**Kick-off: tracked orchard sensing platform**

Fruit research stations measure tree crowns by hand, which is slow and hard to repeat. They and their integrators want an electric tracked carrier that drives along a row, halts at each tree and scans it. Each one is fitted to a single orchard, and its instruments change nearly every season. We expect to build two a year.

**Site.** Lanes are 3.5 m clear between crowns, trees are up to 3.5 m tall, and slopes reach 30 %. Expect rain, dust, mud, and roots and prunings up to 70 mm high. Mean ground pressure must stay below 22 kPa. Keep within 1.85 m wide, 2.4 m long, 2.5 m high and 550 kg.

**Driving.** Survey speed is 0.3 m/s, transfer speed at least 1.2 m/s. Drive power is 7 kW at 48 V, with 500 N m at each track for seconds. We need 2.5 hours of survey per charge. Any battery gas must be vented to EN 62485. A person at any corner must be able to stop the machine, and it must then hold on the slope.

**Instruments.** The customer supplies them:
- a side scanner, 356 x 182 x 120 mm, with four M6 threads at 96 x 56 mm. It measures the row on the right from about 1 m above ground, with nothing of ours in its view;
- a forward navigation scanner that low sun must not blind;
- a second scanner and cameras at 1.6 to 2.0 m;
- a satellite antenna with a 5/8-11 thread, above everything else;
- a laptop, a display and up to 40 kg of further instruments.

People will lean on the side scanner (300 N), and branches will strike whatever holds the cameras, about 2 m up (200 N).

**Cost.** Aim for 30,000 euros in parts and labour, without instruments and computers.

**Making.** We have a general machine shop with welding, sheet metal, woodworking and printing. Outside suppliers do casting, moulding, forging, extrusion, coating and electronics.

The designer's answer:

**What the orchard asks of the tracks**

I size for 512 kg: a cautious 472 kg for the machine plus 40 kg of instruments, or 5.0 kN. A 30 % slope takes 0.287 x 5.0 = 1.44 kN. Soft soil at 15 % adds 0.75 kN, so both tracks together pull 2.2 kN.

The belts are bought, 180 mm wide, with 700 mm between the end wheels on the ground. Mean pressure is 5,020 N / (2 x 0.18 x 0.70 m²) = 19.9 kPa. A 150 mm belt would give 23.9 kPa and miss the limit.

The sprocket's pitch radius is 114.5 mm, so the slope asks 126 N m of each track. Turning on the spot, at a friction of 0.8, adds 0.8 x 5.0 kN x 0.7 m / (4 x 1.48 m) = 0.47 kN, or about 54 N m. The peak of 500 N m makes 4.4 kN of belt pull, more than one track can grip on flat ground. It arises when a belt is wedged, so I treat it as a strength case.

**Steel between the tracks, slotted profile above**

Instruments will move every season. A welded body would need new holes or brackets each time, so the body, mast and boom are 40 mm slotted aluminium profile, sawn and drilled. At two machines a year no tooling pays, and 33 lengths of one profile series keep the cost down.

I don't carry the tracks on profile. A shock load of 2.5 kN per frame end, 108 mm outside the joint, gives 270 N m. Over the 20 mm from core to edge, that pulls 13.5 kN on a single M8 end screw, too near its preload. So a small welded frame of 80 x 40 x 3 mm steel tube joins the track modules. Each module is held by eight M12 screws and comes off sideways.

**Where the motors lie**

Two motors steer by speed difference, without differential or steering brakes. Set in line with the sprockets, a motor with brake and encoder (282 mm) and a 150 mm gearbox would reach 432 mm inward on each side, leaving only 400 mm free between them. I turn the motors along the tracks with bevel gearboxes, which leaves about 920 mm.

Each motor gives 11.1 N m at 3,000 rpm. Through 25:1 at 90 % that is 250 N m, and twice that for seconds. The gearbox is rated 300 N m, 600 N m peak. The sprocket turns at 120 rpm, which is 1.44 m/s.

The spring-applied brake holds 16 x 25 = 400 N m, or 3.5 kN per track, against 1.44 kN needed for the whole machine.

**Keeping the belt's pull out of the gearbox**

The sprocket runs on its own 40 mm shaft in two 6009 bearings, and the shaft slides in the gearbox's hollow output. At peak pull the outboard bearing carries 4.4 x 92 / 54 = 7.5 kN, about half its static rating. The gearbox key bears 25 kN / (113 x 3 mm) = 74 MPa.

The raised sprocket is wrapped by only 51 degrees, less than two tooth pitches. Its teeth therefore stand 28 mm high and reach through the belt, so that three or four engage. It is laser-cut from 450 HB wear plate; its bore and dowel hole are finished in one set-up.

**Wheels, frame plate and tension**

Four 130 mm aluminium wheels a side run on sealed 6205 bearings and turned stub axles. At peak pull the belt bends round the rear wheel by 132 degrees and presses it with 2 x 4.4 x sin 66° = 8.0 kN. The wheels overhang from one plate, so that plate is 15 mm S355. It is arched over the free spans of the ground run, to leave the belt room to lift.

A screw moves the front upper wheel through 65 mm, and the axle bolt then clamps its carriage. A recoil spring would let the belt yield over roots, but it adds a guided unit to each side. I leave it out for cost, which raises the wheel loads.

**The side scanner looks across the machine**

With the scanner on the right, 620 mm from the middle, the crown would start 1.13 m away, and the top of a 3.5 m tree would lie 66 degrees up. On the left boom the distance is 2.37 m and the angle 47 degrees.

The view then crosses the machine's own path, so the boom carries the scanner 150 mm ahead of the front sun shields. Two profiles are stacked there. The brackets grip both, and the scanner's axis comes to 1,000 mm. A 300 N hand plus the scanner's weight gives 333 N x 760 mm = 253 N m at the front rail. From the upper profile's last screw, 240 mm further back, the lower one alone takes 199 N m, or 34 MPa.

The 80 x 80 mm mast stands on a folded 6 mm steel foot. A 200 N strike gives 193 N m there, about 1.5 kN on each of the two most loaded M8 screws.

Two white discs, 28 mm apart, shade the navigation scanner. Sunlight from the front that falls steeper than about 10 degrees doesn't reach its hood directly. The head tilts by hand.

**Lead batteries in a ventilated bay**

Four 12 V, 80 Ah lead batteries weigh 102 kg. Lithium would save perhaps 60 kg at several times the price. The mass limit has room, so cost decides for lead.

They stand low, over the steel cross members. Half their 3.84 kWh is usable. Electronics take about 300 W and survey driving about 320 W (0.75 kN x 0.3 m/s at 70 % efficiency), which gives 3.1 hours.

Sixteen floor slots let in 46 cm² of air and two hooded roof vents let out 50 cm²; EN 62485 asks 22 cm² of each. The bay's roof is a painted plywood shelf on runners, between two fixed ledges with rubber lips. Plywood can be routed and screwed anywhere, which suits changing instruments.

**Stopping and cables**

Four stop buttons sit on the ends of the top rails. Through a safety relay they open two contactors in series and let the brakes fall in. A latched brake release also keeps the contactors open, so the machine can't be driven with its brakes off.

Motor leads pass glands in the floor. Instrument leads go down through sealed entries in the rear ledge, never through the shelf, so the shelf slides free once its three units are unplugged, the leads that lie across it are lifted and its four screws are out. The navigation scanner's leads hang in loops for its tilt.

**Building and servicing it**

Cut plates have square edges that can hurt a hand, so break these by 0.5 mm all round before any plate is welded or finished; the model draws them square. Weld and coat the frame. Bolt on the lower rails and posts, then drop in the wired floor and the batteries. Slide in the walls before the rails above close their slots.

Build each track module on the bench and bolt it on. Bumpers, boom, desk, mast and stop buttons follow, and the shelf goes in last. For service it is drawn out sideways, and batteries, controllers and power panel are reached from above. A gearbox can be changed with the sprocket hub left on its shaft.

**Check against the brief**

The model that follows doesn't yet have the wider-set end wheels that braking on a slope needs, and they hold up its release.

- Size: met. 1.66 m wide, 2.09 m long to the scanner's face, 2.27 m high, against 1.85, 2.4 and 2.5 m.
- Mass: the budget is 425 kg, and a piece-by-piece estimate comes to 472 kg. With the payload that is 512 kg against 550 kg; to be confirmed by weighing.
- Ground pressure: met by working, 19.9 kPa with the payload against 22 kPa.
- Roots of 70 mm: they clear the machine between the belts on firm ground; driving a belt over one is to be tested. The mount plates beside the belts are lowest, at 79 mm; between the track modules the gearboxes' oil plugs are lowest, at 148 mm. On soft soil, not met: with the 15 mm treads sunk in, 64 mm remain under the mount plates, which must end higher.
- Rain, dust and mud: not shown. The bay's floor slots have no screens, and the laptop, network switch and scanner box stand uncovered. Screens, and covers or sealed units, must be added and spray-tested.
- Speed: met, 0.3 m/s within a range up to 1.44 m/s, against 1.2 m/s.
- Power and torque: 2 x 3.5 kW at 48 V meets the 7 kW. The 500 N m peak has no margin and assumes twice the motor's rated torque and 90 % gear efficiency; the suppliers must confirm both, or a stronger motor is needed.
- Slope: drive and brakes suffice. Braking without pitching: not met, since the ground contact is only 700 mm long. If the brakes lock the belts at a friction of 0.8, the machine starts to pitch over its front wheels once a centred mass lies higher than 350 / 0.8 = 440 mm. For track modules, batteries, all else and payload I estimate (170 x 0.2 + 102 x 0.5 + 200 x 0.7 + 40 x 1.1) / 512 = 0.525 m, to be confirmed by weighing before any slope test. The end wheels must therefore stand at least 2 x 0.8 x 525 = 840 mm apart, though that makes turning harder, and the sprocket must move back with the rear one to keep its wrap. Still to be worked out are the longer belt, the frame and mount plates with their stresses, and the new place of gearbox, motor and leads.
- 2.5 hours of survey: 3.1 estimated, to be tested.
- Ventilation: met, 46 cm² in and 50 cm² out against 22 cm² each.
- Stop from any corner: provided; the circuit is to be tested.
- Instruments: scanner axis at 1.0 m, upper scanner and cameras between 1.64 and 1.92 m, antenna on top: met. Shading against sun lower than about 10 degrees: not met, since it shines in between the discs. The computer must therefore halt the machine when the scanner is dazzled; that function isn't in the model yet, and is to be tested in low sun. Still open with the buyer: may such rows be driven away from the sun?
- 40 kg payload, 300 N on the scanner, 200 N on the mast: the boom's 34 MPa is far below its yield of about 170 MPa; the mast foot's stress is still to be worked out, and joints and sway are to be tested.
- Cost: not costed; parts and labour must be summed against 30,000 euros before release. Stock profile, lead batteries, the unsprung tensioner and the absence of tooling serve it.

The weakest place is the track over a root. With no recoil spring the belt draws taut. I estimate 7.7 kN on the worst wheel bearing against a static rating of 7.8 kN, and 271 MPa in the frame plate against a yield of 355 MPa. The bearing's 1 % is no margin for an estimate: the wheels need larger bearings, or the tensioner its spring, before release. The gearbox's spigot and dowel may also bind in the mount plate on a few machines, about 6 % by estimate, so the dowel must get flats that leave it free toward the spigot.

design.py (build123d, millimetres) builds the pieces and their assembly, and ends with product, the parts list, where each made piece names the folder of its shop programs. Part 1 of 4:

FILE: design.py
"""Tracked orchard sensing platform: two rubber track modules, a steel centre frame, a body of slotted profile, a camera mast and a scanner boom."""

import math
from collections import defaultdict, namedtuple
from contextlib import contextmanager
from functools import cache

from build123d import *

# The front faces -y, so the robot's right side lies at -x. Sizes named _U are measured outward from the middle.

# Slotted profile, series 40, slot 8
P = 40
SLOT_W, LIP, SLOT_DEPTH = 8.2, 4.5, 11
CAVITY_W, CAVITY_DEPTH, SLOT_FLOOR_W = 20, 8, 14.5
CORE_D, CORE_THREAD = 6.8, 26
CORNER_R, VOID_D, VOID_AT = 4, 5.6, 14.5
HEAD_BORE, HEAD_BORE_DEPTH = 14, 5  # opens the slot's lips for a screw head
CAP_T = 4
PEG_D, PEG_L, FLAT_PEG_T = CORE_D + 0.04, 7, 2  # an end cap's pegs
CLEAR = {3: 3.4, 4: 4.5, 5: 5.5, 6: 6.6, 8: 9, 10: 11, 12: 13}
PITCH = {3: 0.5, 4: 0.7, 5: 0.8, 6: 1, 8: 1.25, 10: 1.5, 12: 1.75}

# Body
BODY, BODY_Z, POST_H, MID_RAIL_Z = 1160, 400, 480, 610
RAIL_AT, INSIDE = (BODY - P) / 2, BODY / 2 - P
TOP_Z = BODY_Z + POST_H + 2 * P
WIDTH = 1660
BUMPER_Y, BUMPER_Z = 690, 320
DECK_RAIL_X = (-430, -10)
WALL_T, WALL_IN = 2, 10.3
SHELF_T, SHELF_Z = 21, MID_RAIL_Z + P / 2
SHELF_TOP = SHELF_Z + SHELF_T
SHELF_RAIL_Y, SHELF_JOINT = 490, 3  # the shelf slides on two runners, between two ledges that stay in the body
LEDGE_Y = (SHELF_RAIL_Y + SHELF_JOINT / 2, RAIL_AT - SLOT_W / 2 - SHELF_JOINT)
WALL_SEAL_END, CAULK_T = INSIDE - P - 7, 10  # foam tape along each wall, sealant round each post
SHELF_SCREWS, LEDGE_FIX = [(x, y) for x in (-RAIL_AT, RAIL_AT) for y in (-400, 400)], 515
SINK, TEE_SINK_D = (12, 4), 16  # heads and T-nuts lie sunk in the undersides of shelf and curb: diameter, depth
STOP_BOX, STOP_X, STOP_SET, STOP_FIX = 68, 793, 14, 18
RESET_BOX, RESET_X = 80, 712
WHIPS = ((-520, 40), (-475, 18))  # place along the rear rail, lean

# Centre frame
TUBE_W, TUBE_H, TUBE_WALL, TUBE_R = 80, 40, 3, 6
BEAM_X, CROSS_Y = 430, (-280, 130)
CROSS_Z, BEAM_Z = BODY_Z - TUBE_H / 2, BODY_Z - TUBE_H - TUBE_W / 2
END_PLATE, END_PLATE_FIX = (104, 92, 6), 38
FLANGE, FLANGE_Z = (160, 96, 8), 360
FLANGE_BOLTS = [(y, z) for y in (-63, 63) for z in (-30, 18)]
BODY_FIX = 22
RAIL_STOP, RAIL_STOP_FIX = (36, 64, 6), 26  # on each cross member, against the side rail; its screws' distance from the rail
GUSSET_T = 6
GUSSET = [(0, -6), (-134, -6), (-134, -70), (-89, -150), (-34, -150), (0, -80)]
GUSSET_EYE, GUSSET_EYE_D = (-49, -83), 26

# Track module; pairs are (y, z)
TRACK_W, TRACK_U, LINKS = 180, 740, 35
CARCASS, TREAD_H, HORN_H, HORN_GAP, HORN_W = 15, 15, 27, 38, 14
WINDOW_W, LINK_BAR = 18, (22, 14.6, 80)  # the wheels run at both sides of the windows; the teeth push the round-nosed bars between them
WHEEL_D, WHEEL_W, WHEEL_HUB_D, WHEEL_HUB_U = 130, 34, 66, (706, 765)
WHEEL_Z = TREAD_H + CARCASS + WHEEL_D / 2
WHEELS = {"front": (-365, WHEEL_Z), "road": (-115, WHEEL_Z), "rear": (335, WHEEL_Z), "tension": (-385, 240)}
DRIVE = (160, 228)
TEETH, SPROCKET_ROOT, SPROCKET_T, SPROCKET_BORE, SPROCKET_PCD = 12, 107, 12, 66, 90
SPROCKET_TIP, TOOTH_W = 135, 36.5  # the teeth reach through the belt and end below its tread
HUB_NOTCH, SPROCKET_WINDOW = 16, (40, 132)  # the gearbox screws and their key pass through both: width; diameter and pitch circle
PITCH_R = SPROCKET_ROOT + CARCASS / 2
FRAME_U, FRAME_T, FRAME_RIM = 685, 15, 36  # the plate alone carries the overhung wheels and the belt's pull on them
FRAME_NOSE = (-409, 12, 18)  # short, so that the slack belt comes back with the tension wheel: place, spread and radius of its corners
# A root under a free span of the ground run draws the belt taut and carries the track at about 30 of lift; plate and tie rods leave it 37.
FRAME_ARCHES = {(-325, -155): [(-300, 82), (-180, 82)], (-72, 295): [(-45, 100), (205, 100), (230, 82), (270, 82)]}  # feet and crown
SPANNER_WINDOW, SPANNER_WINDOW_AT = (32, 96), (-219, 214)  # opens on the tension screw's head
MOUNT_U, MOUNT_T = 632, 12
TIE_RODS, TIE_ROD_U, TIE_ROD_L = [(245, 105), (-250, 105), (-130, 238)], 815, 200
SPACER_L = FRAME_U - MOUNT_U - MOUNT_T
AXLE_PILOT, AXLE_BORE, LEAD_IN = 20, 12.5, 0.5
PILOT_L = FRAME_T - 1  # short of the plate's face by more than its thickness strays, so that the axle bolt clamps
THICK_WASHER = (13, 35, 5)  # DIN 6340; it spans the pilot's hole, so that the nut clamps the plate against the axle's collar
WHEEL_BEARING, WHEEL_BEARING_U, WHEEL_RING = (25, 52, 15), (710, 746), 31  # 6205-2RS and the diameter that bears on its inner ring
GUARD_D, GUARD_GAP, WHEEL_FLOAT = 51, 1, 0.2  # collar and washer run in the hub's bore and keep soil off the seals
DRIVE_BEARING, BEARING_U, DRIVE_FLOAT = (45, 75, 16), (640, 694), 1.5  # 6009-2RS; the outboard one locates the shaft, the inboard one floats
CLIP_T, CLIP_GROOVE = 2.5, (78, 2.65)  # DIN 472 75 x 2.5
SHAFT_CLIP_T, SHAFT_GROOVE = 1.75, (42.5, 1.85)  # DIN 471 45 x 1.75
HOUSING_D, SPIGOT_D, HOUSING_PCD, HOUSING_END = 125, 90, 108, 718
SHAFT_D, SHAFT_U, SHAFT_COLLAR, JOURNAL_U = 40, (490, 783.5), 52, 635
KEY_W, KEY_H, KEY_SEAT, KEYWAY_TO = 12, 8, 5, 23.3  # DIN 6885 A 12 x 8
KEYS = {"Gearbox key": (562, 125, (1,)), "Hub key": (747, 63, (1, -1))}  # middle, length and sides of the shaft
DOWEL_D, DOWEL_L, DOWEL_SEAT = 10, 24, 9.98  # gearbox and sprocket each sit on a pilot and are clocked by one dowel
HUB_PILOT_PLAY = 0.3  # more than the dowel's holes can stray
HUB_U, HUB_L, HUB_NOSE, HUB_FLANGE_D, HUB_FLANGE_T = BEARING_U[1] + DRIVE_BEARING[2], 74, 54, 112, 13
END_WASHER, AXLE_WASHER_T = (54, 5), 5
WASHER_PILOT = 2.5  # centres the axle washer in the outboard bearing
CARRIAGE_Y, CARRIAGE_Z, CARRIAGE_T = (-20, 55), 32.5, 34  # about its axle
TONGUE_Y, TONGUE_W, TONGUE_H, SLIDE_PLAY = (-15, 50), 30, PILOT_L, 0.4  # lower than the plate, so that the axle bolt clamps
TENSION_RANGE, CARRIAGE_THREAD = (-50, 15), 24
TENSION_DROP, TENSION_SET = 20, 17  # the screw, below the axle and behind the plate
LUG, LUG_Y, LUG_FIX, LUG_THREAD = (20, 56, 35), -245, 18, 20
MOTOR_U, GEARBOX, GEARBOX_BELL, GEARBOX_HUB, GEARBOX_THREAD, MOTOR_FIX, RATIO = 540, 150, 100, 60, 26, 62, 25
MOTOR_D, MOTOR_L, MOTOR_SHAFT, BRAKE_D, BRAKE_L, ENCODER_L = 144, 200, 22, 124, 50, 32
TERMINAL_BOX, TERMINAL_BOX_AT, PHASE_PITCH = (100, 74), (97, 22, 82), 32  # its height over the axis, and from where to where it runs
RELEASE_L, RELEASE_LEAN = 150, 22  # the brake's hand release stands up and outward, between the body and the mount plate
RELEASE_SWITCH, RELEASE_SWITCH_AT = (24, 26, 24), 71  # its size, and its middle's height over the axis

# Front frame and navigation scanner
UPRIGHT_X, FRONT_TOP_Z, CROSSBAR_Z = 230, 835, 605
SPLICE = (36, 100, 8)
NAV_Y, NAV_Z, NAV_W, NAV_D, NAV_BODY, NAV_H, NAV_HOOD = -915, 461, 102, 106, 92, 162, 88
NAV_BACK_FIX, NAV_TOP_FIX = [(x, z) for x in (-20, 20) for z in (22, 62)], [(-42, 43), (42, 43)]
TILT_BLOCK, TILT_FIX, YOKE_T = (84, 40, 40), 11, 3
TILT_RANGE = (-16.5, 16)  # up and down, until the cheeks meet the crossbar
UPRIGHT_TIE_Z, RAIL_TIE_X = 720, 655  # relieve the leads of the scanner and the stop buttons
SHIELD_D, SHIELD_T, SHIELD_GAP, SHIELD_BACK, SHIELD_NOTCH = 390, 3, 28, 140, (96, 84)
SHIELD_WALL, SHIELD_WALL_AT, SHIELD_WALL_FIX = (70, 16), (85, 130), 24  # in the scanner's blind quarter
NAV_SEAM, NAV_PLUG = 12, 25
CAP_D, CAP_H, CAP_RIB, CAP_PCD = 102, 42, 150, 120

# Boom
BOOM_X, BOOM_Y, BOOM_DOUBLED = 620, (-1200, 580), -260
BOOM_SCREWS_Y = (-320, -760, -1040)
SCANNER_Y, SCANNER_T, SCANNER_FIX, SCANNER_RIM = -1260, 120, (48, 28), 24
BOOM_BRACKET, BOOM_BRACKET_FIX = (155, 44, 90, 4), (80, 135)
BOOM_TIES, BOOM_BAND_Y, BOOM_REAR_TIE_Y = (-277, -1060), -516, 535

# Sled, mast and desk
SLED_Y, SLED_L, SLED_Z = (20, 520), 530, TOP_Z + 2 * P
SLED_W, SLED_X = DECK_RAIL_X[1] - DECK_RAIL_X[0] + P, sum(DECK_RAIL_X) / 2
FOOT_L, FOOT_T, FOOT_DROP, FOOT_BEND = 245, 6, 38, 10
FOOT_Z = SLED_Z + FOOT_T
FOOT_SCREWS, TRAY_SCREWS = [(x, y) for x in DECK_RAIL_X for y in (85, 215)], [(x, y) for x in DECK_RAIL_X for y in (290, 455)]
PINS, PIN_D, PIN_H, PIN_STUD = [(-10, 48), (-430, 490)], 16, 74, 15
TOMMY_D, TOMMY_Z = 5, {"Sled pin": 12, "Antenna stud": 13}  # cross holes for the bar that tightens them
TRAY_Y = (255, 555)
MAST, MAST_H, GUSSET_LEG = (-240, 100), 965, 78
MAST_TIES = (1184, 1275, 1669)
ARM_L, ARM_Z = 76, 1910
POLE, POLE_Z = (MAST[0] - P - ARM_L - P / 2, MAST[1] + P / 2), (1612, 2174)
STRAP, STRAP_Z, STRAP_FIX = (34, 236, 4), 2190, (50, 166)
ANTENNA_D, ANTENNA_H, STUD_H, STUD_THREAD = 155, 50, 26, (15.875, 25.4 / 11)  # 5/8 inch, 11 threads an inch
STEREO, STEREO_Z, STEREO_FIX = (37, 42, 277), 1778, 50
NIR, NIR_Z, NIR_PLATE, NIR_FIX, NIR_PLATE_FIX = 55, (1680, 1880), (56, 260, 6), 18, 25
LMS_Z, LMS_YAW, LMS_W, LMS_D, LMS_BODY, LMS_H = 1775, 40, 155, 160, 96, 185
LMS_BRACKET_T, LMS_BRACKET_BEND, LMS_BRACKET_H, LMS_LEGS = 5, 7.5, 140, (112, 175, 150)
LMS_FIX, LMS_BRACKET_FIX = [(x, z) for x in (-45, 45) for z in (35, 85)], 40
CELL, CELL_AT, CELL_POSTS, CELL_COVER = (65, 151, 94), (-141, 141), (20, -60), (61, 28, 14)
CELL_STRAP, CELL_FRAME, CELL_PLAY = (25, 22, 2), (10, 4), 0.3  # the strap runs across, away from the terminals; the frame's width and thickness
IMU_AT, CAMERA_HUB_AT, CHARGER_AT = (-372, 110), (-58, 100), (-309, 108)
CHARGER_LID, CHARGER_KNOB_Z = 7, 104
LAPTOP, LAPTOP_AT = (364, 250, 34), (-183, 300)
LAPTOP_FOOT, LAPTOP_FIX = (16, 5), (140, 95)  # its feet stand in holes of the tray
BEARER_Y, DESK_X, DESK_Y, DESK_T = (240, 440), (40, 400), (200, 520), 12
DESK_SCREWS = [(x, y) for x in (70, 310) for y in BEARER_Y]
DISPLAY_AT, KEYBOARD_AT, MODEM_Y = (362, 375), (190, 365), 80
KEYBOARD, KEYBOARD_SINK = (140, 295), 4  # it lies in a recess of the desk

# Inside the body
FLOOR_T, FLOOR_RIM, FLOOR_FIX, FLOOR_PLAY = 3, 36, 480, 0.3
FLOOR_Z = BODY_Z + FLOOR_T
BATTERY, BATTERY_X, BATTERY_POST = (350, 167, 179), 182, (140, 55)
HOLD_X, HOLD_BAR, HOLD_ROD_L, NEST_T = 376, 20, 230, 12
PANEL, PANEL_AT, BUFFER_H = (900, 210, 3), (0, 355), 15  # with the shelf drawn, it is wired and lifted out from above
PANEL_Z, PANEL_GRIP, PANEL_GRIP_X = FLOOR_Z + BUFFER_H + PANEL[2], (26, 100), 420
BUFFERS = [(x, PANEL_AT[1] + y) for x in (-430, -60, 430) for y in (-85, 85)]  # the middle pair stands between equipment rail and computer
DIN_RAIL_L, DIN_RAIL_AT, DIN_RAIL_FIX = 300, (-240, PANEL_AT[1]), 140
BOARD, BOARD_AT, BOARD_FIX, STANDOFF_L = (100, 70, 1.6), (310, PANEL_AT[1]), (45, 30), 12
BOARD_TERMINALS, TERMINAL_Y = {"supply": -30, "control": -14, "right brake": 2, "left brake": 15, "contactor": 28}, -29
GLANDS = {20: [(465, -130), (490, -165), (512, -205)], 12: [(478, -78), (512, -108), (470, -212)]}  # motor phases; brake, release switch and encoder
ISOLATOR_AT, INLET_AT, WALL_UNIT_FIX = (22, 540), (170, 540), 28  # on the left wall
ENTRY, ENTRY_X, ENTRY_Y = (104, 20), (-300, 110), 530  # sealed cable entries in the rear ledge
ENTRY_WAYS, ENTRY_PITCH, ENTRY_BORE = 7, 14, 6
FUSE_HATCH, FUSE_HATCH_AT, HATCH_R = (300, 200), (110, -80), 25  # in the shelf, over the fuses and the contactors
CURB_W, CURB_H = 30, SHELF_T  # it keeps the shelf's water from the hatch
COVER_T, SKIRT_GAP = 3, 4  # the cover's skirt reaches down round the curb
FOAM_T, FOAM_SQUEEZE = 5, 1.5  # between curb and cover
# EN 62485 asks 22 cm2 of inlet and of outlet for 24 cells of 80 Ah: the floor's slots give 46, the two roof vents 50.
AIR_SLOT, AIR_SLOTS, AIR_SLOT_PITCH, AIR_SLOT_Y = (50, 6), 8, 20, 490  # a row at each end of the floor
VENTS, VENT_D, VENT_NECK, VENT_HOOD = [(-380, -380), (400, 140)], 80, 50, (144, 34, 74)  # the hood's diameter, lower edge and top
TEE_HOLE = 5.5
LEAD_FUSE_AT = (CELL_AT[0] - CELL_POSTS[0], CELL_AT[1] - 16, FOOT_Z + CELL[2] + 28)
PRECHARGE_AT, PRECHARGE_STUD, PRECHARGE_FUSE_Z = (0, 8), 28, 465
LEAD_X, LEAD_Y, LEAD_D, COUPLER_Z = (-482, -440), 544, 10, (770, 865)
GROMMET_Z, GROMMET = 902, (4.2, 8, 12)  # bore, neck and flange
LEDGE_GROMMETS = {"Coax grommet": (LEAD_D, 16, LEAD_X[1]), "Lead grommet": (5, 12, -100)}  # bore, hole and place along the rear ledge

# Units that screws hold from below: size, screw pattern, what they stand on, places
Unit = namedtuple("Unit", "size fix on places")
UNITS = {
    "Motor controller": Unit((200, 130, 62), (85, 50), "floor", [(-330, -75), (330, -75)]),
    "Main fuse": Unit((120, 40, 40), (50, 0), "floor", [(130, -150)]),
    "Branch fuse": Unit((80, 26, 30), (30, 0), "floor", [(165, -85), (50, -112)]),
    "Contactor": Unit((80, 60, 75), (30, 20), "floor", [(150, -38), (0, -38)]),
    "Precharge resistor": Unit((70, 28, 16), (25, 0), "floor", [PRECHARGE_AT]),
    "Return bar": Unit((120, 30, 30), (50, 0), "floor", [(-140, -20)]),
    "Computer": Unit((230, 170, 70), (100, 70), "panel", [(80, PANEL_AT[1])]),
    "Network switch": Unit((240, 210, 26), (100, 85), "shelf", [(-325, -160)]),
    "Scanner box": Unit((200, 130, 94), (85, 50), "shelf", [(-130, 415)]),
    "Satellite receiver": Unit((130, 80, 42), (50, 25), "shelf", [(-105, 290)]),
    "Shelf handle": Unit((14, 52, 12), (0, 26), "shelf", [(-520, 30)]),
    "Roof vent": Unit((104, 104, 14), (42, 42), "shelf", VENTS),
    "Display": Unit((60, 60, 14), (20, 0), "desk", [DISPLAY_AT]),
    "Inertial unit": Unit((70, 58, 22), (22, 18), "foot", [IMU_AT]),
    "Camera hub": Unit((44, 70, 22), (14, 26), "foot", [CAMERA_HUB_AT]),
    "Battery charger": Unit((50, 56, 130), (15, 12), "foot", [CHARGER_AT]),
}
# Units on the equipment rail: width, height across the rail, depth, place along it
RAIL_UNITS = {"Fuse terminals": (74, 70, 55, -90), "Converter 24 V": (40, 125, 113, -20), "Converter 12 V": (40, 125, 113, 35),
    "Safety relay": (45, 99, 112, 95)}

X, Y, Z = Vector(1, 0, 0), Vector(0, 1, 0), Vector(0, 0, 1)
CUT = Mode.SUBTRACT


# ---------------------------------------------------------------- features


def slab(length, width, z0, z1, r=0, at=(0, 0), plane=Plane.XY, mode=Mode.ADD):
    """A rectangle with corner radius r, extruded from z0 to z1."""
    with BuildSketch(plane.offset(z0)) as outline:
        with Locations(*(at if isinstance(at, list) else [at])):
            RectangleRounded(length, width, r) if r else Rectangle(length, width)
    extrude(outline.sketch, amount=z1 - z0, dir=plane.z_dir, mode=mode)


def pegs(d, z0, z1, points=((0, 0),), plane=Plane.XY, mode=Mode.ADD):
    with BuildSketch(plane.offset(z0)) as circles:
        with Locations(*points):
            Circle(d / 2)
    extrude(circles.sketch, amount=z1 - z0, dir=plane.z_dir, mode=mode)


def holes(d, z0, z1, points=((0, 0),), plane=Plane.XY):
    pegs(d, z0, z1, points, plane, CUT)


def prism(points, z0, z1, r=0, plane=Plane.XY, mode=Mode.ADD):
    with BuildSketch(plane.offset(z0)) as outline:
        with BuildLine():
            Polyline(*points, close=True)
        make_face()
        if r:
            fillet(outline.vertices(), r)
    extrude(outline.sketch, amount=z1 - z0, dir=plane.z_dir, mode=mode)


def turned(points, mode=Mode.ADD):
    """Revolves an outline of (diameter, z) about Z."""
    with BuildSketch(Plane.XZ) as outline:
        with BuildLine():
            Polyline(*[(d / 2, z) for d, z in points], close=True)
        make_face()
    revolve(outline.sketch, Axis.Z, mode=mode)


def stepped(start, steps, edge=0.5, bore=False):
    """The (diameter, z) contour of a shaft or bore from steps (diameter, end), with each outer corner chamfered."""
    way, points = (-1 if bore else 1), []
    for k, (d, end) in enumerate(steps):
        before, after = (way * (d - steps[j][0]) > 0 if 0 <= j < len(steps) else True for j in (k - 1, k + 1))
        points += [(d - 2 * way * edge, start), (d, start + edge)] if before else [(d, start)]
        points += [(d, end - edge), (d - 2 * way * edge, end)] if after else [(d, end)]
        start = end
    return points


def hexagon(flats, z0, z1, mode=Mode.ADD):
    with BuildSketch(Plane.XY.offset(z0)) as outline:
        RegularPolygon(flats / 2, 6, major_radius=False)
    extrude(outline.sketch, amount=z1 - z0, mode=mode)


def polar(radius, angle, centre=(0, 0)):
    return (centre[0] + radius * math.cos(math.radians(angle)), centre[1] + radius * math.sin(math.radians(angle)))


def pitch_circle(d, count, first=0, centre=(0, 0)):
    return [polar(d / 2, first + k * 360 / count, centre) for k in range(count)]


def corners(x, y, centre=(0, 0)):
    return sorted({(centre[0] + i * x, centre[1] + j * y) for i in (-1, 1) for j in (-1, 1)})


def wrap_angles(circles):
    """For a band drawn anticlockwise round circles (x, y, r): the angles at which it meets and leaves each."""
    leave = [math.degrees(math.atan2(b[1] - a[1], b[0] - a[0]) - math.acos((a[2] - b[2]) / math.dist(a[:2], b[:2])))
        for a, b in zip(circles, circles[1:] + circles[:1])]
    return [(leave[k - 1] % 360, leave[k - 1] % 360 + (leave[k] - leave[k - 1]) % 360) for k in range(len(circles))]


def wrapped(circles, z0, z1, grow=0, mode=Mode.ADD):
    """Extrudes the outline of a band drawn round circles."""
    arcs = [[polar(c[2] + grow, a, c) for a in (meet, (meet + leave) / 2, leave)] for c, (meet, leave) in zip(circles, wrap_angles(circles))]
    with BuildSketch(Plane.XY.offset(z0)) as outline:
        with BuildLine():
            for arc, following in zip(arcs, arcs[1:] + arcs[:1]):
                ThreePointArc(*arc)
                Line(arc[2], following[0])
        make_face()
    extrude(outline.sketch, amount=z1 - z0, dir=Z, mode=mode)


def folded(points, thickness, z0, z1, plane=Plane.XY, r=None):
    """A bent strip: points are the corners of its middle line; each bend's inner radius is r, or else one thickness."""
    with BuildSketch(plane.offset(z0)) as band:
        with BuildLine():
            FilletPolyline(*points, radius=(r or thickness) + thickness / 2)
        trace(line_width=thickness)
    extrude(band.sketch, amount=z1 - z0, dir=plane.z_dir)


def countersinks(d, z, points, plane=Plane.XY):
    """Seats for ISO 10642 heads in the face at z, which looks along the plane's normal."""
    with Locations(*[plane.offset(z) * Pos(*p) for p in points]):
        Cone(0, 1.125 * d, 1.125 * d, align=(Align.CENTER, Align.CENTER, Align.MAX), mode=CUT)


def tapped(d, *ends):
    """The female threads of a piece, each from one point to another."""
    return [{"male": False, "d": d, "pitch": PITCH.get(d, 1.5), "from": list(a), "to": list(b)} for a, b in ends]


# ---------------------------------------------------------------- standard parts

HEADS = {"Socket screw": "ISO4762", "Button screw": "ISO7380", "Countersunk screw": "ISO10642", "Hexagon bolt": "ISO4017"}
SOCKET_HEAD = {3: (5.5, 2.5), 4: (7, 3), 5: (8.5, 4), 6: (10, 5), 8: (13, 6), 12: (18, 10)}  # head diameter, key
BUTTON_HEAD = {3: (5.7, 1.65, 2), 4: (7.6, 2.2, 2.5), 5: (9.5, 2.75, 3), 6: (10.5, 3.3, 4), 8: (14, 4.4, 5)}  # diameter, height, key
HEXAGON = {4: (7, 2.8, 3.2), 8: (13, 5.3, 6.8), 10: (16, 6.4, 8.4), 12: (18, 7.5, 10.8)}  # across flats, head, nut
LOCK_NUT_H = {4: 5, 8: 9.2, 12: 14.4}
CAPTIVE_WASHER, NUT_NECK = (12, 1.6), 7.8


def make_socket_screw(d, length):
    head, key = SOCKET_HEAD[d]
    with BuildPart() as screw:
        turned([(0, -length), (0.85 * d, -length), (d, 0.075 * d - length), (d, 0), (head, 0), (head, 0.9 * d), (head - 0.18 * d, d), (0, d)])
        hexagon(key, 0.45 * d, d, CUT)
    return screw.part


def make_button_screw(d, length):
    head, high, key = BUTTON_HEAD[d]
    with BuildPart() as screw:
        turned([(0, -length), (0.85 * d, -length), (d, 0.075 * d - length), (d, 0), (head, 0), (head, 0.15 * high), (0.8 * head, 0.65 * high),
            (0.48 * head, high), (0, high)])
        hexagon(key, 0.4 * high, high, CUT)
    return screw.part


def make_countersunk_screw(d, length):
    with BuildPart() as screw:
        turned([(0, -length), (0.8 * d, -length), (d, 0.1 * d - length), (d, -0.62 * d), (2.24 * d, 0), (0, 0)])
        hexagon(BUTTON_HEAD[d][2], -0.44 * d, 0, CUT)
    return screw.part


def make_hexagon_bolt(d, length):
    with BuildPart() as bolt:
        turned([(0, -length), (d - 1.2, -length), (d, 0.6 - length), (d, 0), (0, 0)])
        hexagon(HEXAGON[d][0], 0, HEXAGON[d][1])
    return bolt.part


def make_washer_screw(length):
    """M6 socket screw whose washer is captive under the head."""
    with BuildPart() as screw:
        add(make_socket_screw(6, length).moved(Pos(0, 0, CAPTIVE_WASHER[1])))
        pegs(CAPTIVE_WASHER[0], 0, CAPTIVE_WASHER[1])
    return screw.part


def make_nut(d):
    with BuildPart() as nut:
        hexagon(HEXAGON[d][0], 0, HEXAGON[d][2])
        holes(d, 0, d)
    return nut.part


def make_lock_nut(d):
    flats, _, high = HEXAGON[d]
    with BuildPart() as nut:
        hexagon(flats, 0, high)
        turned([(0, high), (0.94 * flats, high), (0.94 * flats, 0.4 * high + 0.6 * LOCK_NUT_H[d]), (0.8 * flats, LOCK_NUT_H[d]), (0, LOCK_NUT_H[d])])
        holes(d, 0, LOCK_NUT_H[d])
    return nut.part


def make_ring(bore, outside, width):
    """A washer or a standoff."""
    with BuildPart() as ring:
        pegs(outside, 0, width)
        holes(bore, 0, width)
    return ring.part


def make_inner_ring(bearing, shoulder):
    bore, _, width = bearing
    with BuildPart() as ring:
        turned(stepped(0, [(bore, width)], 0.5, bore=True) + [(shoulder, width), (shoulder, 0)])
    return ring.part


def make_outer_ring(bearing, shoulder):
    _, outside, width = bearing
    with BuildPart() as ring:
        turned(stepped(0, [(outside, width)], 0.5) + [(shoulder + 0.6, width), (shoulder + 0.6, 0)])
    return ring.part


def make_threaded_rod(d, length):
    with BuildPart() as rod:
        turned([(0, -length), *stepped(-length, [(d, 0)], 0.6), (0, 0)])
    return rod.part


def make_slot_nut():
    """Hammer nut: it drops into the slot along X and turns a quarter under the lips, where the two square corners of its neck stop it.
    z = 0 is the profile's face."""
    with BuildPart() as nut:
        slab(NUT_NECK, 17, 0.1 - CAVITY_DEPTH, -LIP, 1.5)
        with BuildSketch(Plane.XY.offset(-LIP)) as neck:
            Circle(NUT_NECK / 2)
            with Locations((NUT_NECK / 4, -NUT_NECK / 4), (-NUT_NECK / 4, NUT_NECK / 4)):
                Rectangle(NUT_NECK / 2, NUT_NECK / 2)
        extrude(neck.sketch, amount=LIP - 0.6)
        holes(6, -CAVITY_DEPTH, 0)
    return nut.part


def make_flanged_nut(hole, shank, flange, flange_t):
    """T-nut M4; z = 0 is the face that it is pressed into."""
    with BuildPart() as nut:
        turned([(4, -flange_t), (flange, -flange_t), (flange, 0), (hole + 0.04, 0), (hole + 0.04, shank - 0.3), (hole - 0.6, shank), (4, shank)])
    return nut.part


def make_end_cap(cells=(1, 1)):
    near, far = Vector(cores(cells)[0]), Vector(cores(cells)[-1])
    with BuildPart() as cap:
        slab(cells[0] * P, cells[1] * P, 0, CAP_T, CORNER_R)
        chamfer(cap.edges().group_by(Axis.Z)[-1], 1)
        pegs(PEG_D, -PEG_L, 0, [near])
        if far != near:
            # the round peg locates; a flat one in the farthest core grips only across the line between them, so that their pitch may stray
            with BuildSketch(Plane(far, x_dir=far - near, z_dir=Z)) as flat_peg:
                Circle(PEG_D / 2)
                Rectangle(FLAT_PEG_T, P, mode=Mode.INTERSECT)
            extrude(flat_peg.sketch, amount=-PEG_L)
        chamfer(cap.edges().group_by(Axis.Z)[0], 0.5)
    return cap.part


def make_circlip():
    with BuildPart() as clip:
        pegs(CLIP_GROOVE[0], 0, CLIP_T)
        holes(68, 0, CLIP_T, [(1.5, 0)])
        pegs(8, 0, CLIP_T, corners(0, 9, (33, 0)))
        holes(3, 0, CLIP_T, corners(0, 9, (33, 0)))
        slab(16, 10.5, 0, CLIP_T, at=(35, 0), mode=CUT)
    return clip.part


def make_shaft_circlip():
    with BuildPart() as clip:
        pegs(50, 0, SHAFT_CLIP_T, [(-1, 0)])
        pegs(6.5, 0, SHAFT_CLIP_T, corners(0, 5, (24, 0)))
        holes(SHAFT_GROOVE[0], 0, SHAFT_CLIP_T)
        holes(2.5, 0, SHAFT_CLIP_T, corners(0, 5, (24, 0)))
        slab(12, 4, 0, SHAFT_CLIP_T, at=(24, 0), mode=CUT)
    return clip.part


def make_dowel():
    with BuildPart() as dowel:
        turned([(0, 0), *stepped(0, [(DOWEL_D, DOWEL_L)], 1), (0, DOWEL_L)])
    return dowel.part


def make_key(length):
    with BuildPart() as key:
        with BuildSketch():
            SlotOverall(length, KEY_W)
        extrude(amount=KEY_H)
    return key.part


GLAND = {12: (15, 22, 6.5), 20: (24, 28, 11.5)}  # across flats, height, cable


def make_gland(d):
    flats, high, bore = GLAND[d]
    with BuildPart() as gland:
        turned([(0, -10), (d, -10), (d, 6), (1.1 * flats, 7), (1.1 * flats, 0.75 * high), (0.8 * flats, high), (0, high)])
        hexagon(flats, 0, 4)
        holes(bore, -10, high)
    return gland.part


def make_gland_nut(d):
    with BuildPart() as nut:
        hexagon(GLAND[d][0] + 2, 0, 5)
        holes(d, 0, 5)
    return nut.part


# ---------------------------------------------------------------- slotted profiles
# A bar lies along Z, about its middle. A screw hole is (place along it, side of the head, place across, thread).

Bar = namedtuple("Bar", "length cells tapped_ends screws", defaults=((1, 1), (), ()))
BOTH = (-1, 1)
BOOM_MID, UPPER_BOOM_MID = sum(BOOM_Y) / 2, (BOOM_Y[0] + BOOM_DOUBLED) / 2
BEARER_X = (DECK_RAIL_X[1] - P / 2, BOOM_X - P / 2)
UPRIGHT_L, POLE_MID, MAST_MID = FRONT_TOP_Z - BUMPER_Z - P, sum(POLE_Z) / 2, FOOT_Z + MAST_H / 2
RUNNER_MID = SLED_Y[1] + P / 2 - SLED_L / 2
TOP_RAIL_SCREWS = [(s * x, Y, 0, 8) for s in BOTH for x in (RAIL_AT, RAIL_AT - P)] + [(s * STOP_X + d, -Y, 0, 6) for s in BOTH
    for d in (-STOP_FIX, STOP_FIX)]
BARS = {
    "Side rail": Bar(BODY - 2 * CAP_T, screws=[(s * RAIL_AT, -Y, 0, 8) for s in BOTH]),
    "End rail": Bar(2 * INSIDE, screws=[(s * (RAIL_AT - P), -Y, 0, 8) for s in BOTH]),
    "Post": Bar(POST_H, (2, 1), BOTH, [(MID_RAIL_Z - BODY_Z - P - POST_H / 2, -Y, -P / 2, 8)]),
    "Opposite post": Bar(POST_H, (2, 1), BOTH, [(MID_RAIL_Z - BODY_Z - P - POST_H / 2, -Y, P / 2, 8)]),
    "Mid rail": Bar(2 * INSIDE, tapped_ends=BOTH, screws=[(s * SHELF_RAIL_Y, -X, 0, 8) for s in BOTH]),
    "Deck rail": Bar(2 * INSIDE, tapped_ends=BOTH),
    "Front top rail": Bar(WIDTH - 2 * CAP_T, screws=TOP_RAIL_SCREWS + [(x, -X, 0, 8) for x in DECK_RAIL_X]
        + [(RESET_X + s * STOP_FIX, -Y, 0, 6) for s in BOTH]),
    "Rear top rail": Bar(WIDTH - 2 * CAP_T, screws=TOP_RAIL_SCREWS + [(x, X, 0, 8) for x in DECK_RAIL_X]),
    "Modem rail": Bar(2 * INSIDE, tapped_ends=BOTH, screws=[(MODEM_Y + s * STEREO_FIX, -X, 0, 6) for s in BOTH]),
    "Front bumper": Bar(WIDTH - 2 * CAP_T, screws=[(s * UPRIGHT_X, -Y, 0, 8) for s in BOTH]),
    "Rear bumper": Bar(WIDTH - 2 * CAP_T),
    "Upright": Bar(UPRIGHT_L, tapped_ends=BOTH),
    "Top crossbar": Bar(2 * UPRIGHT_X + P, screws=[(s * UPRIGHT_X, Y, 0, 8) for s in BOTH]),
    "Scanner crossbar": Bar(2 * UPRIGHT_X + P, screws=[(s * UPRIGHT_X, -X, 0, 6) for s in BOTH]),
    "Boom": Bar(BOOM_Y[1] - BOOM_Y[0], screws=[(s * RAIL_AT - BOOM_MID, Y, 0, 6) for s in BOTH] + [(y - BOOM_MID, -X, 0, 8) for y in BEARER_Y]),
    "Upper boom": Bar(BOOM_DOUBLED - BOOM_Y[0], screws=[(y - UPPER_BOOM_MID, Y, 0, 6) for y in BOOM_SCREWS_Y]),
    "Desk bearer": Bar(BEARER_X[1] - BEARER_X[0], tapped_ends=(1,), screws=[(DECK_RAIL_X[1] - sum(BEARER_X) / 2, Y, 0, 6)]),
    "Sled bar": Bar(SLED_W, screws=[(x - SLED_X, Y, 0, 6) for x in DECK_RAIL_X]),
    "Sled runner": Bar(SLED_L, screws=[(y - RUNNER_MID, Y, 0, 6) for y in SLED_Y]),
    "Mast": Bar(MAST_H, (2, 2), (-1,), [(ARM_Z + s * P / 2 - MAST_MID, X, P / 2, 8) for s in BOTH]),
    "Camera arm": Bar(ARM_L, (1, 2), BOTH),
    "Camera pole": Bar(POLE_Z[1] - POLE_Z[0], screws=[(ARM_Z + s * P / 2 - POLE_MID, -X, 0, 8)
        for s in BOTH] + [(STEREO_Z + s * STEREO_FIX - POLE_MID, Y, 0, 6) for s in BOTH]),
}


def cores(cells):
    return [((i - (cells[0] - 1) / 2) * P, (j - (cells[1] - 1) / 2) * P) for i in range(cells[0]) for j in range(cells[1])]


@cache
def profile_section(cells):
    """Each 40 mm cell has a core, four corner voids, and a slot on each outer side or a chamber toward its neighbour."""
    floor, shoulder, lip = P / 2 - SLOT_DEPTH, P / 2 - CAVITY_DEPTH, P / 2 - LIP
    slot = [(floor, SLOT_FLOOR_W / 2), (shoulder, CAVITY_W / 2), (lip, CAVITY_W / 2), (lip, SLOT_W / 2), (P / 2, SLOT_W / 2)]
    chamber = slot[:2] + [(P / 2, CAVITY_W / 2)]
    with BuildSketch() as section:
        RectangleRounded(cells[0] * P, cells[1] * P, CORNER_R)
        for core in cores(cells):
            for angle in (0, 90, 180, 270):
                half = chamber if any(math.dist(polar(P, angle, core), other) < 1 for other in cores(cells)) else slot
                with Locations(Location(core, angle)):
                    Polygon(*[(x, -y) for x, y in half], *half[::-1], align=None, mode=CUT)
            with Locations(core):
                Circle(CORE_D / 2, mode=CUT)
            with Locations(*corners(VOID_AT, VOID_AT, core)):
                Circle(VOID_D / 2, mode=CUT)
    return section.sketch


def bar_holes(bar):
    """Each screw hole's mouth, direction, diameter and depth; it runs through the cores and out into the far slot."""
    for along, side, across, thread in bar.screws:
        depth = P * (bar.cells[0] if side.X else bar.cells[1])
        yield side * depth / 2 + (Y if side.X else X) * across + Z * along, -side, CLEAR[thread], depth - SLOT_DEPTH + 1


def profile(name):
    bar = BARS[name]
    with BuildPart() as rail:
        extrude(profile_section(bar.cells), amount=bar.length / 2, both=True)
        for end in bar.tapped_ends:
            holes(8, end * bar.length / 2, end * (bar.length / 2 - CORE_THREAD), cores(bar.cells))
        for mouth, way, d, depth in bar_holes(bar):
            holes(HEAD_BORE, 0, HEAD_BORE_DEPTH, plane=Plane(mouth, z_dir=way))
            holes(d, 0, depth, plane=Plane(mouth, z_dir=way))
    return rail.part


def make_side_rail():
    return profile("Side rail")


def make_end_rail():
    return profile("End rail")


def make_post():
    return profile("Post")


def make_opposite_post():
    return profile("Opposite post")


def make_mid_rail():
    return profile("Mid rail")


def make_deck_rail():
    return profile("Deck rail")


def make_front_top_rail():
    return profile("Front top rail")


def make_rear_top_rail():
    return profile("Rear top rail")


def make_modem_rail():
    return profile("Modem rail")


def make_front_bumper():
    return profile("Front bumper")


def make_rear_bumper():
    return profile("Rear bumper")


def make_upright():
    return profile("Upright")


def make_top_crossbar():
    return profile("Top crossbar")


def make_scanner_crossbar():
    return profile("Scanner crossbar")


def make_boom():
    return profile("Boom")


def make_upper_boom():
    return profile("Upper boom")


def make_desk_bearer():
    return profile("Desk bearer")


def make_sled_bar():
    return profile("Sled bar")


def make_sled_runner():
    return profile("Sled runner")


def make_mast():
    return profile("Mast")


def make_camera_arm():
    return profile("Camera arm")


def make_camera_pole():
    return profile("Camera pole")


# ---------------------------------------------------------------- centre frame

BEAM_L = 2 * (BUMPER_Y - P / 2 - END_PLATE[2])
CROSS_L = 2 * (MOUNT_U - FLANGE[2])
CROSS_HOLES = {(CLEAR[6], 14): corners(RAIL_AT, BODY_FIX), (CLEAR[8], 24): corners(HOLD_X, 0)}  # screw hole above, tool hole below: along and across
RAIL_STOP_SCREWS = corners(BODY / 2 + RAIL_STOP_FIX, BODY_FIX)
HOLD_BAR_L = 2 * HOLD_X + 30


def tube(length, width, height, wall, r):
    slab(width, height, -length / 2, length / 2, r)
    slab(width - 2 * wall, height - 2 * wall, -length / 2, length / 2, r - wall, mode=CUT)


def make_beam():
    with BuildPart() as beam:
        tube(BEAM_L, TUBE_W, TUBE_H, TUBE_WALL, TUBE_R)
    return beam.part


def make_cross_member():
    with BuildPart() as member:
        tube(CROSS_L, TUBE_W, TUBE_H, TUBE_WALL, TUBE_R)
        for (upper, lower), points in CROSS_HOLES.items():
            holes(upper, 0, TUBE_H, points, Plane.ZX)
            holes(lower, -TUBE_H, 0, points, Plane.ZX)
        holes(6, 0, TUBE_H, RAIL_STOP_SCREWS, Plane.ZX)
    return member.part


def make_rail_stop():
    """x = 0 lies on the side rail."""
    with BuildPart() as stop:
        slab(*RAIL_STOP[:2], 0, RAIL_STOP[2], 3, (RAIL_STOP[0] / 2, 0))
        holes(CLEAR[6], 0, RAIL_STOP[2], corners(0, BODY_FIX, (RAIL_STOP_FIX, 0)))
    return stop.part


def make_end_plate():
    with BuildPart() as plate:
        slab(*END_PLATE[:2], 0, END_PLATE[2], 6)
        holes(CLEAR[6], 0, END_PLATE[2], corners(END_PLATE_FIX, 0))
        holes(8, 0, END_PLATE[2], [(0, 0)])  # vents the beam while it is welded
    return plate.part


def make_module_flange():
    with BuildPart() as flange:
        slab(*FLANGE[:2], 0, FLANGE[2], 8)
        holes(CLEAR[12], 0, FLANGE[2], FLANGE_BOLTS)
    return flange.part


def make_gusset():
    with BuildPart() as gusset:
        prism(GUSSET, 0, GUSSET_T, 4)
        holes(GUSSET_EYE_D, 0, GUSSET_T, [GUSSET_EYE])  # lashing eye
    return gusset.part


# ---------------------------------------------------------------- track module
# Flat pieces have their X along the track and their Y upward; round ones have Z outward.


def about_drive(points):
    return [(DRIVE[0] + y, DRIVE[1] + z) for y, z in points]


BELT_WHEELS = [(*WHEELS["front"], WHEEL_D / 2), (*WHEELS["rear"], WHEEL_D / 2), (*DRIVE, SPROCKET_ROOT), (*WHEELS["tension"], WHEEL_D / 2)]
HOUSING_ANGLES = range(45, 360, 90)
HOUSING_BOLTS, HOUSING_DOWEL = [polar(HOUSING_PCD / 2, angle) for angle in HOUSING_ANGLES], (0, HOUSING_PCD / 2)
HUB_BOLTS, HUB_DOWEL = pitch_circle(SPROCKET_PCD, 8, 22.5), (SPROCKET_PCD / 2, 0)  # the screws' friction carries 730 N m
TENSION_Z = WHEELS["tension"][1] - TENSION_DROP
MOUNT_BOLTS = [(cross + y, FLANGE_Z + z) for cross in CROSS_Y for y, z in FLANGE_BOLTS]
DRIVE_BOLTS, DRIVE_DOWEL = about_drive(HOUSING_BOLTS), about_drive([HOUSING_DOWEL])[0]
LUG_SCREWS = corners(0, LUG_FIX, (LUG_Y, TENSION_Z))
FRAME_SCREWS = DRIVE_BOLTS + LUG_SCREWS
FIXED_AXLES = [WHEELS[name] for name in ("front", "road", "rear")]


def belt_stations(phase):
    """A place on the belt's inner face at each link, with Y pointing out; phase 0 lies on top of the sprocket."""
    angles, runs = wrap_angles(BELT_WHEELS), []
    for k, (wheel, (meet, leave)) in enumerate(zip(BELT_WHEELS, angles)):
        following = BELT_WHEELS[(k + 1) % len(BELT_WHEELS)]
        runs.append((math.radians(leave - meet) * (wheel[2] + CARCASS / 2), wheel, meet, leave))
        runs.append((math.dist(polar(wheel[2], leave, wheel), polar(following[2], leave, following)), wheel, leave, leave))
    length = sum(run[0] for run in runs)
    top = sum(run[0] for run in runs[:4]) + math.radians(90 - angles[2][0]) * PITCH_R
    for link in range(LINKS):
        s = (top + (link + phase) * length / LINKS) % length
        for run, wheel, meet, leave in runs:
            if s <= run:
                angle = meet + (leave - meet) * s / run
                yield Location(polar(0 if leave > meet else s, angle + 90, polar(wheel[2], angle, wheel)), angle - 90)
                break
            s -= run


def make_track():
    """Endless rubber track 180 x 60 x 35: slanted tread bars outside, two rows of guide horns inside, a forged bar in each link and a window between."""
    edge, top, root = TRACK_W / 2 - 1, CARCASS + TREAD_H, CARCASS - 5
    with BuildPart() as link:
        for s in BOTH:
            with BuildSketch(Plane.XZ.offset(-root)):
                Polygon((-11, s * 14), (19, s * 14), (10, s * edge), (-20, s * edge), align=None)
            with BuildSketch(Plane.XZ.offset(-top)):
                Polygon((-5, s * 16), (13, s * 16), (6, s * (edge - 12)), (-12, s * (edge - 12)), align=None)
            loft()
            prism([(-13, 5), (-5, -HORN_H), (5, -HORN_H), (13, 5)], s * HORN_GAP / 2, s * (HORN_GAP / 2 + HORN_W))
        with BuildSketch() as bar:
            with Locations((0, CARCASS / 2)):
                SlotOverall(*LINK_BAR[:2])
        extrude(bar.sketch, amount=LINK_BAR[2] / 2, both=True)
    with BuildPart() as track:
        wrapped(BELT_WHEELS, -TRACK_W / 2, TRACK_W / 2, CARCASS)
        wrapped(BELT_WHEELS, -TRACK_W / 2, TRACK_W / 2, mode=CUT)
        wrapped(BELT_WHEELS, -WINDOW_W / 2, WINDOW_W / 2, CARCASS + 1, CUT)
        with Locations(*belt_stations(0.5)):
            add(link.part)
    return track.part


def make_frame_plate():
    (y, z), (nose, spread, r) = WHEELS["tension"], FRAME_NOSE
    edge = WHEEL_Z - FRAME_RIM
    slot = (y + TONGUE_Y[0] - TENSION_RANGE[1], y + TONGUE_Y[1] - TENSION_RANGE[0])
    with BuildPart() as plate:
        wrapped([(*WHEELS["front"], FRAME_RIM), (*WHEELS["rear"], FRAME_RIM), (*DRIVE, 74), (nose, z + spread, r), (nose, z - spread, r)], 0, FRAME_T)
        for (a, b), crown in FRAME_ARCHES.items():
            prism([(a - 40, 0), (a - 40, edge), (a, edge), *crown, (b, edge), (b + 40, edge), (b + 40, 0)], 0, FRAME_T, 20, mode=CUT)
        wrapped([(-45, 155, 20), (55, 155, 20), (20, 240, 20), (-65, 238, 20)], 0, FRAME_T, mode=CUT)
        slab(*SPANNER_WINDOW, 0, FRAME_T, 10, SPANNER_WINDOW_AT, mode=CUT)
        slab(slot[1] - slot[0], TONGUE_W + SLIDE_PLAY, 0, FRAME_T, at=(sum(slot) / 2, z), mode=CUT)
        holes(SPIGOT_D + SLIDE_PLAY, 0, FRAME_T, [DRIVE])
        holes(CLEAR[8], 0, FRAME_T, FRAME_SCREWS)
        holes(AXLE_PILOT, 0, FRAME_T, FIXED_AXLES)
        # on both faces, since either is the outer one on one of the tracks
        chamfer(plate.edges(Select.LAST).filter_by(GeomType.CIRCLE), LEAD_IN)
        holes(CLEAR[12], 0, FRAME_T, TIE_RODS)
    return plate.part


def make_mount_plate():
    with BuildPart() as plate:
        wrapped([(*TIE_RODS[1], 26), (*TIE_RODS[0], 26), (198, 373, 25), (-348, 373, 25), (-348, 325, 25)], 0, MOUNT_T)
        wrapped([(-190, 132, 20), (110, 132, 20), (-200, 185, 20)], 0, MOUNT_T, mode=CUT)
        wrapped([(-65, 235, 20), (45, 210, 20), (15, 345, 20), (-160, 345, 20), (-160, 310, 20)], 0, MOUNT_T, mode=CUT)
        wrapped([(-235, 250, 20), (-208, 254, 20), (-290, 290, 14)], 0, MOUNT_T, mode=CUT)
        holes(SPIGOT_D, 0, MOUNT_T, [DRIVE])
        holes(CLEAR[8], 0, MOUNT_T, DRIVE_BOLTS)
        holes(DOWEL_SEAT, 0, MOUNT_T, [DRIVE_DOWEL])
        holes(CLEAR[12], 0, MOUNT_T, TIE_RODS)
        holes(12, 0, MOUNT_T, MOUNT_BOLTS)
    return plate.part


# Turned pieces: outer contour and bore, as (diameter, z)
WHEEL_U, WHEEL_L, FRAME_FACE = WHEEL_HUB_U[0], WHEEL_HUB_U[1] - WHEEL_HUB_U[0], FRAME_U + FRAME_T
WHEEL_RIM = [TRACK_U + s * WHEEL_W / 2 - WHEEL_U for s in BOTH]

WHEEL_SPACER_U, WHEEL_SPACER_L = WHEEL_BEARING_U[0] + WHEEL_BEARING[2], WHEEL_BEARING_U[1] - WHEEL_BEARING_U[0] - WHEEL_BEARING[2]
WHEEL_SEAT_D, AXLE_WASHER_U = WHEEL_BEARING[1] - 0.02, WHEEL_BEARING_U[1] + WHEEL_BEARING[2]
AXLE_SHOULDER, AXLE_END = WHEEL_BEARING_U[0] - FRAME_FACE, AXLE_WASHER_U - WASHER_PILOT - FRAME_FACE - 0.5
HOUSING_U = MOUNT_U + MOUNT_T
SEAT = [u - HOUSING_U for u in (BEARING_U[0] + DRIVE_BEARING[2] + DRIVE_FLOAT, BEARING_U[1], HOUSING_END)]
SHAFT_L = SHAFT_U[1] - SHAFT_U[0]
JOURNAL = [u - SHAFT_U[0] for u in (JOURNAL_U, BEARING_U[0] + DRIVE_BEARING[2], BEARING_U[1], HUB_U - 0.5)]
JOURNAL_D, HUB_SEAT_D = DRIVE_BEARING[0] + 0.01, SHAFT_D + 0.03  # k5 in bores that stand still in H7; the hub is pressed on, so that its keys don't hammer
SHAFT_THREAD, SHAFT_DRILL = 24, 29
HUB_FACE = TRACK_U - SPROCKET_T / 2 - HUB_U
ROUND = {
    "Wheel": (stepped(0, [(WHEEL_HUB_D, WHEEL_RIM[0]), (WHEEL_D, WHEEL_RIM[1]), (WHEEL_HUB_D, WHEEL_L)], 2),
              stepped(0, [(WHEEL_SEAT_D, WHEEL_SPACER_U - WHEEL_U), (46, WHEEL_BEARING_U[1] - WHEEL_FLOAT - WHEEL_U), (WHEEL_SEAT_D, WHEEL_L)], bore=True)),
    "Wheel spacer": (stepped(0, [(WHEEL_RING, WHEEL_SPACER_L)]), stepped(0, [(WHEEL_BEARING[0] + 0.2, WHEEL_SPACER_L)], bore=True)),
    "Stub axle": (stepped(-PILOT_L, [(AXLE_PILOT - 0.03, 0), (GUARD_D, AXLE_SHOULDER - GUARD_GAP), (WHEEL_RING, AXLE_SHOULDER),
        (WHEEL_BEARING[0] - 0.02, AXLE_END)]), [(AXLE_BORE, -PILOT_L), (AXLE_BORE, AXLE_END)]),
    "Axle washer": (stepped(-WASHER_PILOT, [(WHEEL_BEARING[0] - 0.05, 0), (WHEEL_RING, GUARD_GAP), (GUARD_D, AXLE_WASHER_T)], 0.3),
        [(CLEAR[12], -WASHER_PILOT), (CLEAR[12], AXLE_WASHER_T)]),
    "Plate spacer": (stepped(0, [(30, SPACER_L)]), [(CLEAR[12], 0), (CLEAR[12], SPACER_L)]),
    "Bearing housing": (stepped(-9, [(SPIGOT_D - 0.06, 0), (HOUSING_D, SPACER_L), (SPIGOT_D - 0.06, SEAT[2])], 1),
                        stepped(-9, [(DRIVE_BEARING[1] + 0.02, SEAT[0]), (68, SEAT[1]), (DRIVE_BEARING[1] + 0.02, SEAT[2])], bore=True)),
    "Drive shaft": (stepped(0, [(SHAFT_D - 0.02, JOURNAL[0]), (JOURNAL_D, JOURNAL[1]), (SHAFT_COLLAR, JOURNAL[2]), (JOURNAL_D, JOURNAL[3]),
        (HUB_SEAT_D, SHAFT_L)], 0.8), None),
    "Sprocket hub": (stepped(0, [(HUB_NOSE, HUB_FACE - HUB_FLANGE_T), (HUB_FLANGE_D, HUB_FACE), (SPROCKET_BORE - HUB_PILOT_PLAY, HUB_L)], 1),
        stepped(0, [(SHAFT_D, HUB_L)], bore=True)),
    "Sled pin": (stepped(-PIN_STUD, [(6, 0), (PIN_D, PIN_H)], 0.7), None),
    "Antenna stud": (stepped(-16, [(8, 0), (24, STUD_H), (STUD_THREAD[0], STUD_H + 18)], 0.9), None),
}
# Grooves at the threads' ends and for the shaft's circlip: diameter, from, to
RELIEFS = {"Sled pin": [(4.6, -2.5, 0)], "Antenna stud": [(6.2, -2.5, 0), (12.8, STUD_H, STUD_H + 4)],
    "Drive shaft": [(SHAFT_GROOVE[0], BEARING_U[0] - SHAFT_U[0] - SHAFT_GROOVE[1], BEARING_U[0] - SHAFT_U[0])]}


def round_piece(name):
    outside, bore = ROUND[name]
    turned(outside + (bore or [(0, outside[0][1]), (0, outside[-1][1])])[::-1])
    for d, z0, z1 in RELIEFS.get(name, ()):
        turned([(d, z0), (d + 10, z0), (d + 10, z1), (d, z1)], CUT)
    if name in TOMMY_Z:
        holes(TOMMY_D, -P, P, [(0, TOMMY_Z[name])], Plane.YZ)


def make_wheel():
    """The inboard bearing is pressed against the hub's shoulder, the outboard one until its inner ring meets the spacer."""
    with BuildPart() as wheel:
        round_piece("Wheel")
    return wheel.part


def make_wheel_spacer():
    with BuildPart() as spacer:
        round_piece("Wheel spacer")
    return spacer.part


def make_stub_axle():
    with BuildPart() as axle:
        round_piece("Stub axle")
    return axle.part


def make_plate_spacer():
    with BuildPart() as spacer:
        round_piece("Plate spacer")
    return spacer.part


def make_bearing_housing():
    with BuildPart() as housing:
        round_piece("Bearing housing")
        holes(CLIP_GROOVE[0], HUB_U - HOUSING_U, HUB_U - HOUSING_U + CLIP_GROOVE[1])
        holes(CLEAR[8], 0, SPACER_L, HOUSING_BOLTS)
    return housing.part


def make_drive_shaft():
    with BuildPart() as shaft:
        round_piece("Drive shaft")
        turned([(d, SHAFT_L - z) for d, z in ((0, 0), (12, 0), (10, 1), (10, SHAFT_THREAD), (8.5, SHAFT_THREAD), (8.5, SHAFT_DRILL),
            (0, SHAFT_DRILL + 2.5))], CUT)
        turned([(0, 0), (12, 0), (0, 6)], CUT)  # centre
        for middle, length, sides in KEYS.values():
            for s in sides:
                with BuildSketch(Plane.YZ.offset(s * (SHAFT_D / 2 - KEY_SEAT))):
                    with Locations((0, middle - SHAFT_U[0])):
                        SlotOverall(length, KEY_W, rotation=90)
                extrude(amount=s * KEY_H, mode=CUT)
    return shaft.part


def make_sprocket_hub():
    """It is pressed on while the shaft's other end is still bare, and stays on when a gearbox is changed."""
    with BuildPart() as hub:
        round_piece("Sprocket hub")
        slab(2 * KEYWAY_TO, KEY_W, 0, HUB_L, mode=CUT)
        holes(8, HUB_FACE - HUB_FLANGE_T, HUB_FACE, HUB_BOLTS)
        holes(DOWEL_SEAT, HUB_FACE - HUB_FLANGE_T, HUB_FACE, [HUB_DOWEL])
        with BuildSketch(Plane.XY.offset(HUB_FACE - HUB_FLANGE_T)):
            with PolarLocations((HOUSING_PCD + HUB_NOTCH) / 2, len(HOUSING_ANGLES), HOUSING_ANGLES[0]):
                SlotCenterToCenter(HUB_NOTCH, HUB_NOTCH)
        extrude(amount=HUB_FLANGE_T, mode=CUT)
    return hub.part


def make_end_washer():
    with BuildPart() as washer:
        pegs(END_WASHER[0], 0, END_WASHER[1])
        holes(CLEAR[10], 0, END_WASHER[1])
    return washer.part


def make_axle_washer():
    with BuildPart() as washer:
        round_piece("Axle washer")
    return washer.part


def flank(r):
    """The angle from a tooth's middle to its flank at radius r. The flank is an involute of the pitch circle: it pushes a link bar along the belt,
    not out of it."""
    roll = math.acos(PITCH_R / r)
    return math.degrees(TOOTH_W / 2 / PITCH_R - math.tan(roll) + roll)


def make_sprocket():
    seat_r, pitch = CARCASS / 2, 360 / TEETH
    seat, tip = flank(PITCH_R) + math.degrees(seat_r / PITCH_R), flank(SPROCKET_TIP) - 1
    radii = [PITCH_R + up for up in (0, 1.5, 5.5, 11)] + [SPROCKET_TIP - 2]
    with BuildPart() as sprocket:
        with BuildSketch() as outline:
            with BuildLine():
                for tooth in range(TEETH):
                    middle = tooth * pitch
                    for s in BOTH:
                        side = [polar(r, middle + s * flank(r)) for r in radii]
                        RadiusArc(polar(SPROCKET_ROOT, middle + s * seat), side[0], -s * seat_r)
                        ThreePointArc(*side[:3])
                        ThreePointArc(*side[2:])
                        RadiusArc(side[-1], polar(SPROCKET_TIP, middle + s * tip), s * 4)
                    CenterArc((0, 0), SPROCKET_TIP, middle - tip, 2 * tip)
                    CenterArc((0, 0), SPROCKET_ROOT, middle + seat, pitch - 2 * seat)
            make_face()
        extrude(outline.sketch, amount=SPROCKET_T, dir=Z)
        holes(SPROCKET_BORE, 0, SPROCKET_T)
        holes(CLEAR[8], 0, SPROCKET_T, HUB_BOLTS)
        holes(DOWEL_D, 0, SPROCKET_T, [HUB_DOWEL])
        holes(SPROCKET_WINDOW[0], 0, SPROCKET_T, [polar(SPROCKET_WINDOW[1] / 2, angle) for angle in HOUSING_ANGLES])
    return sprocket.part


def make_carriage():
    """Slides on the back of the frame plate, its tongue in the slot; z = 0 is the tongue's top. The axle bolt clamps the plate between it and the axle's collar."""
    back = -TONGUE_H
    with BuildPart() as carriage:
        slab(CARRIAGE_Y[1] - CARRIAGE_Y[0], 2 * CARRIAGE_Z, back - CARRIAGE_T, back, at=(sum(CARRIAGE_Y) / 2, 0))
        slab(TONGUE_Y[1] - TONGUE_Y[0], TONGUE_W, back, 0, at=(sum(TONGUE_Y) / 2, 0))
        holes(AXLE_PILOT, back, 0)
        holes(12, back - CARRIAGE_T, 0)
        for s in BOTH:  # a thread each side of the axle, so that it suits both tracks
            holes(CLEAR[12], CARRIAGE_Y[0], CARRIAGE_Y[1] - CARRIAGE_THREAD, [(s * TENSION_DROP, back - TENSION_SET)], Plane.YZ)
            holes(12, CARRIAGE_Y[1] - CARRIAGE_THREAD, CARRIAGE_Y[1], [(s * TENSION_DROP, back - TENSION_SET)], Plane.YZ)
    return carriage.part


def make_tension_lug():
    with BuildPart() as lug:
        slab(*LUG[:2], -LUG[2], 0)
        holes(8, -LUG_THREAD, 0, corners(0, LUG_FIX))
        holes(6.8, -LUG[2], 0, corners(0, LUG_FIX))
        holes(AXLE_BORE, -LUG[0], LUG[0], [(0, -TENSION_SET)], Plane.YZ)
    return lug.part


# The gearbox has Z outward from the mount plate and its input toward -X; the motor has Z forward from its flange.
GEAR_MID = MOTOR_U - MOUNT_U
GEAR_BACK = GEAR_MID - GEARBOX / 2
INPUT = Plane((0, 0, GEAR_MID), x_dir=Y, z_dir=-X)
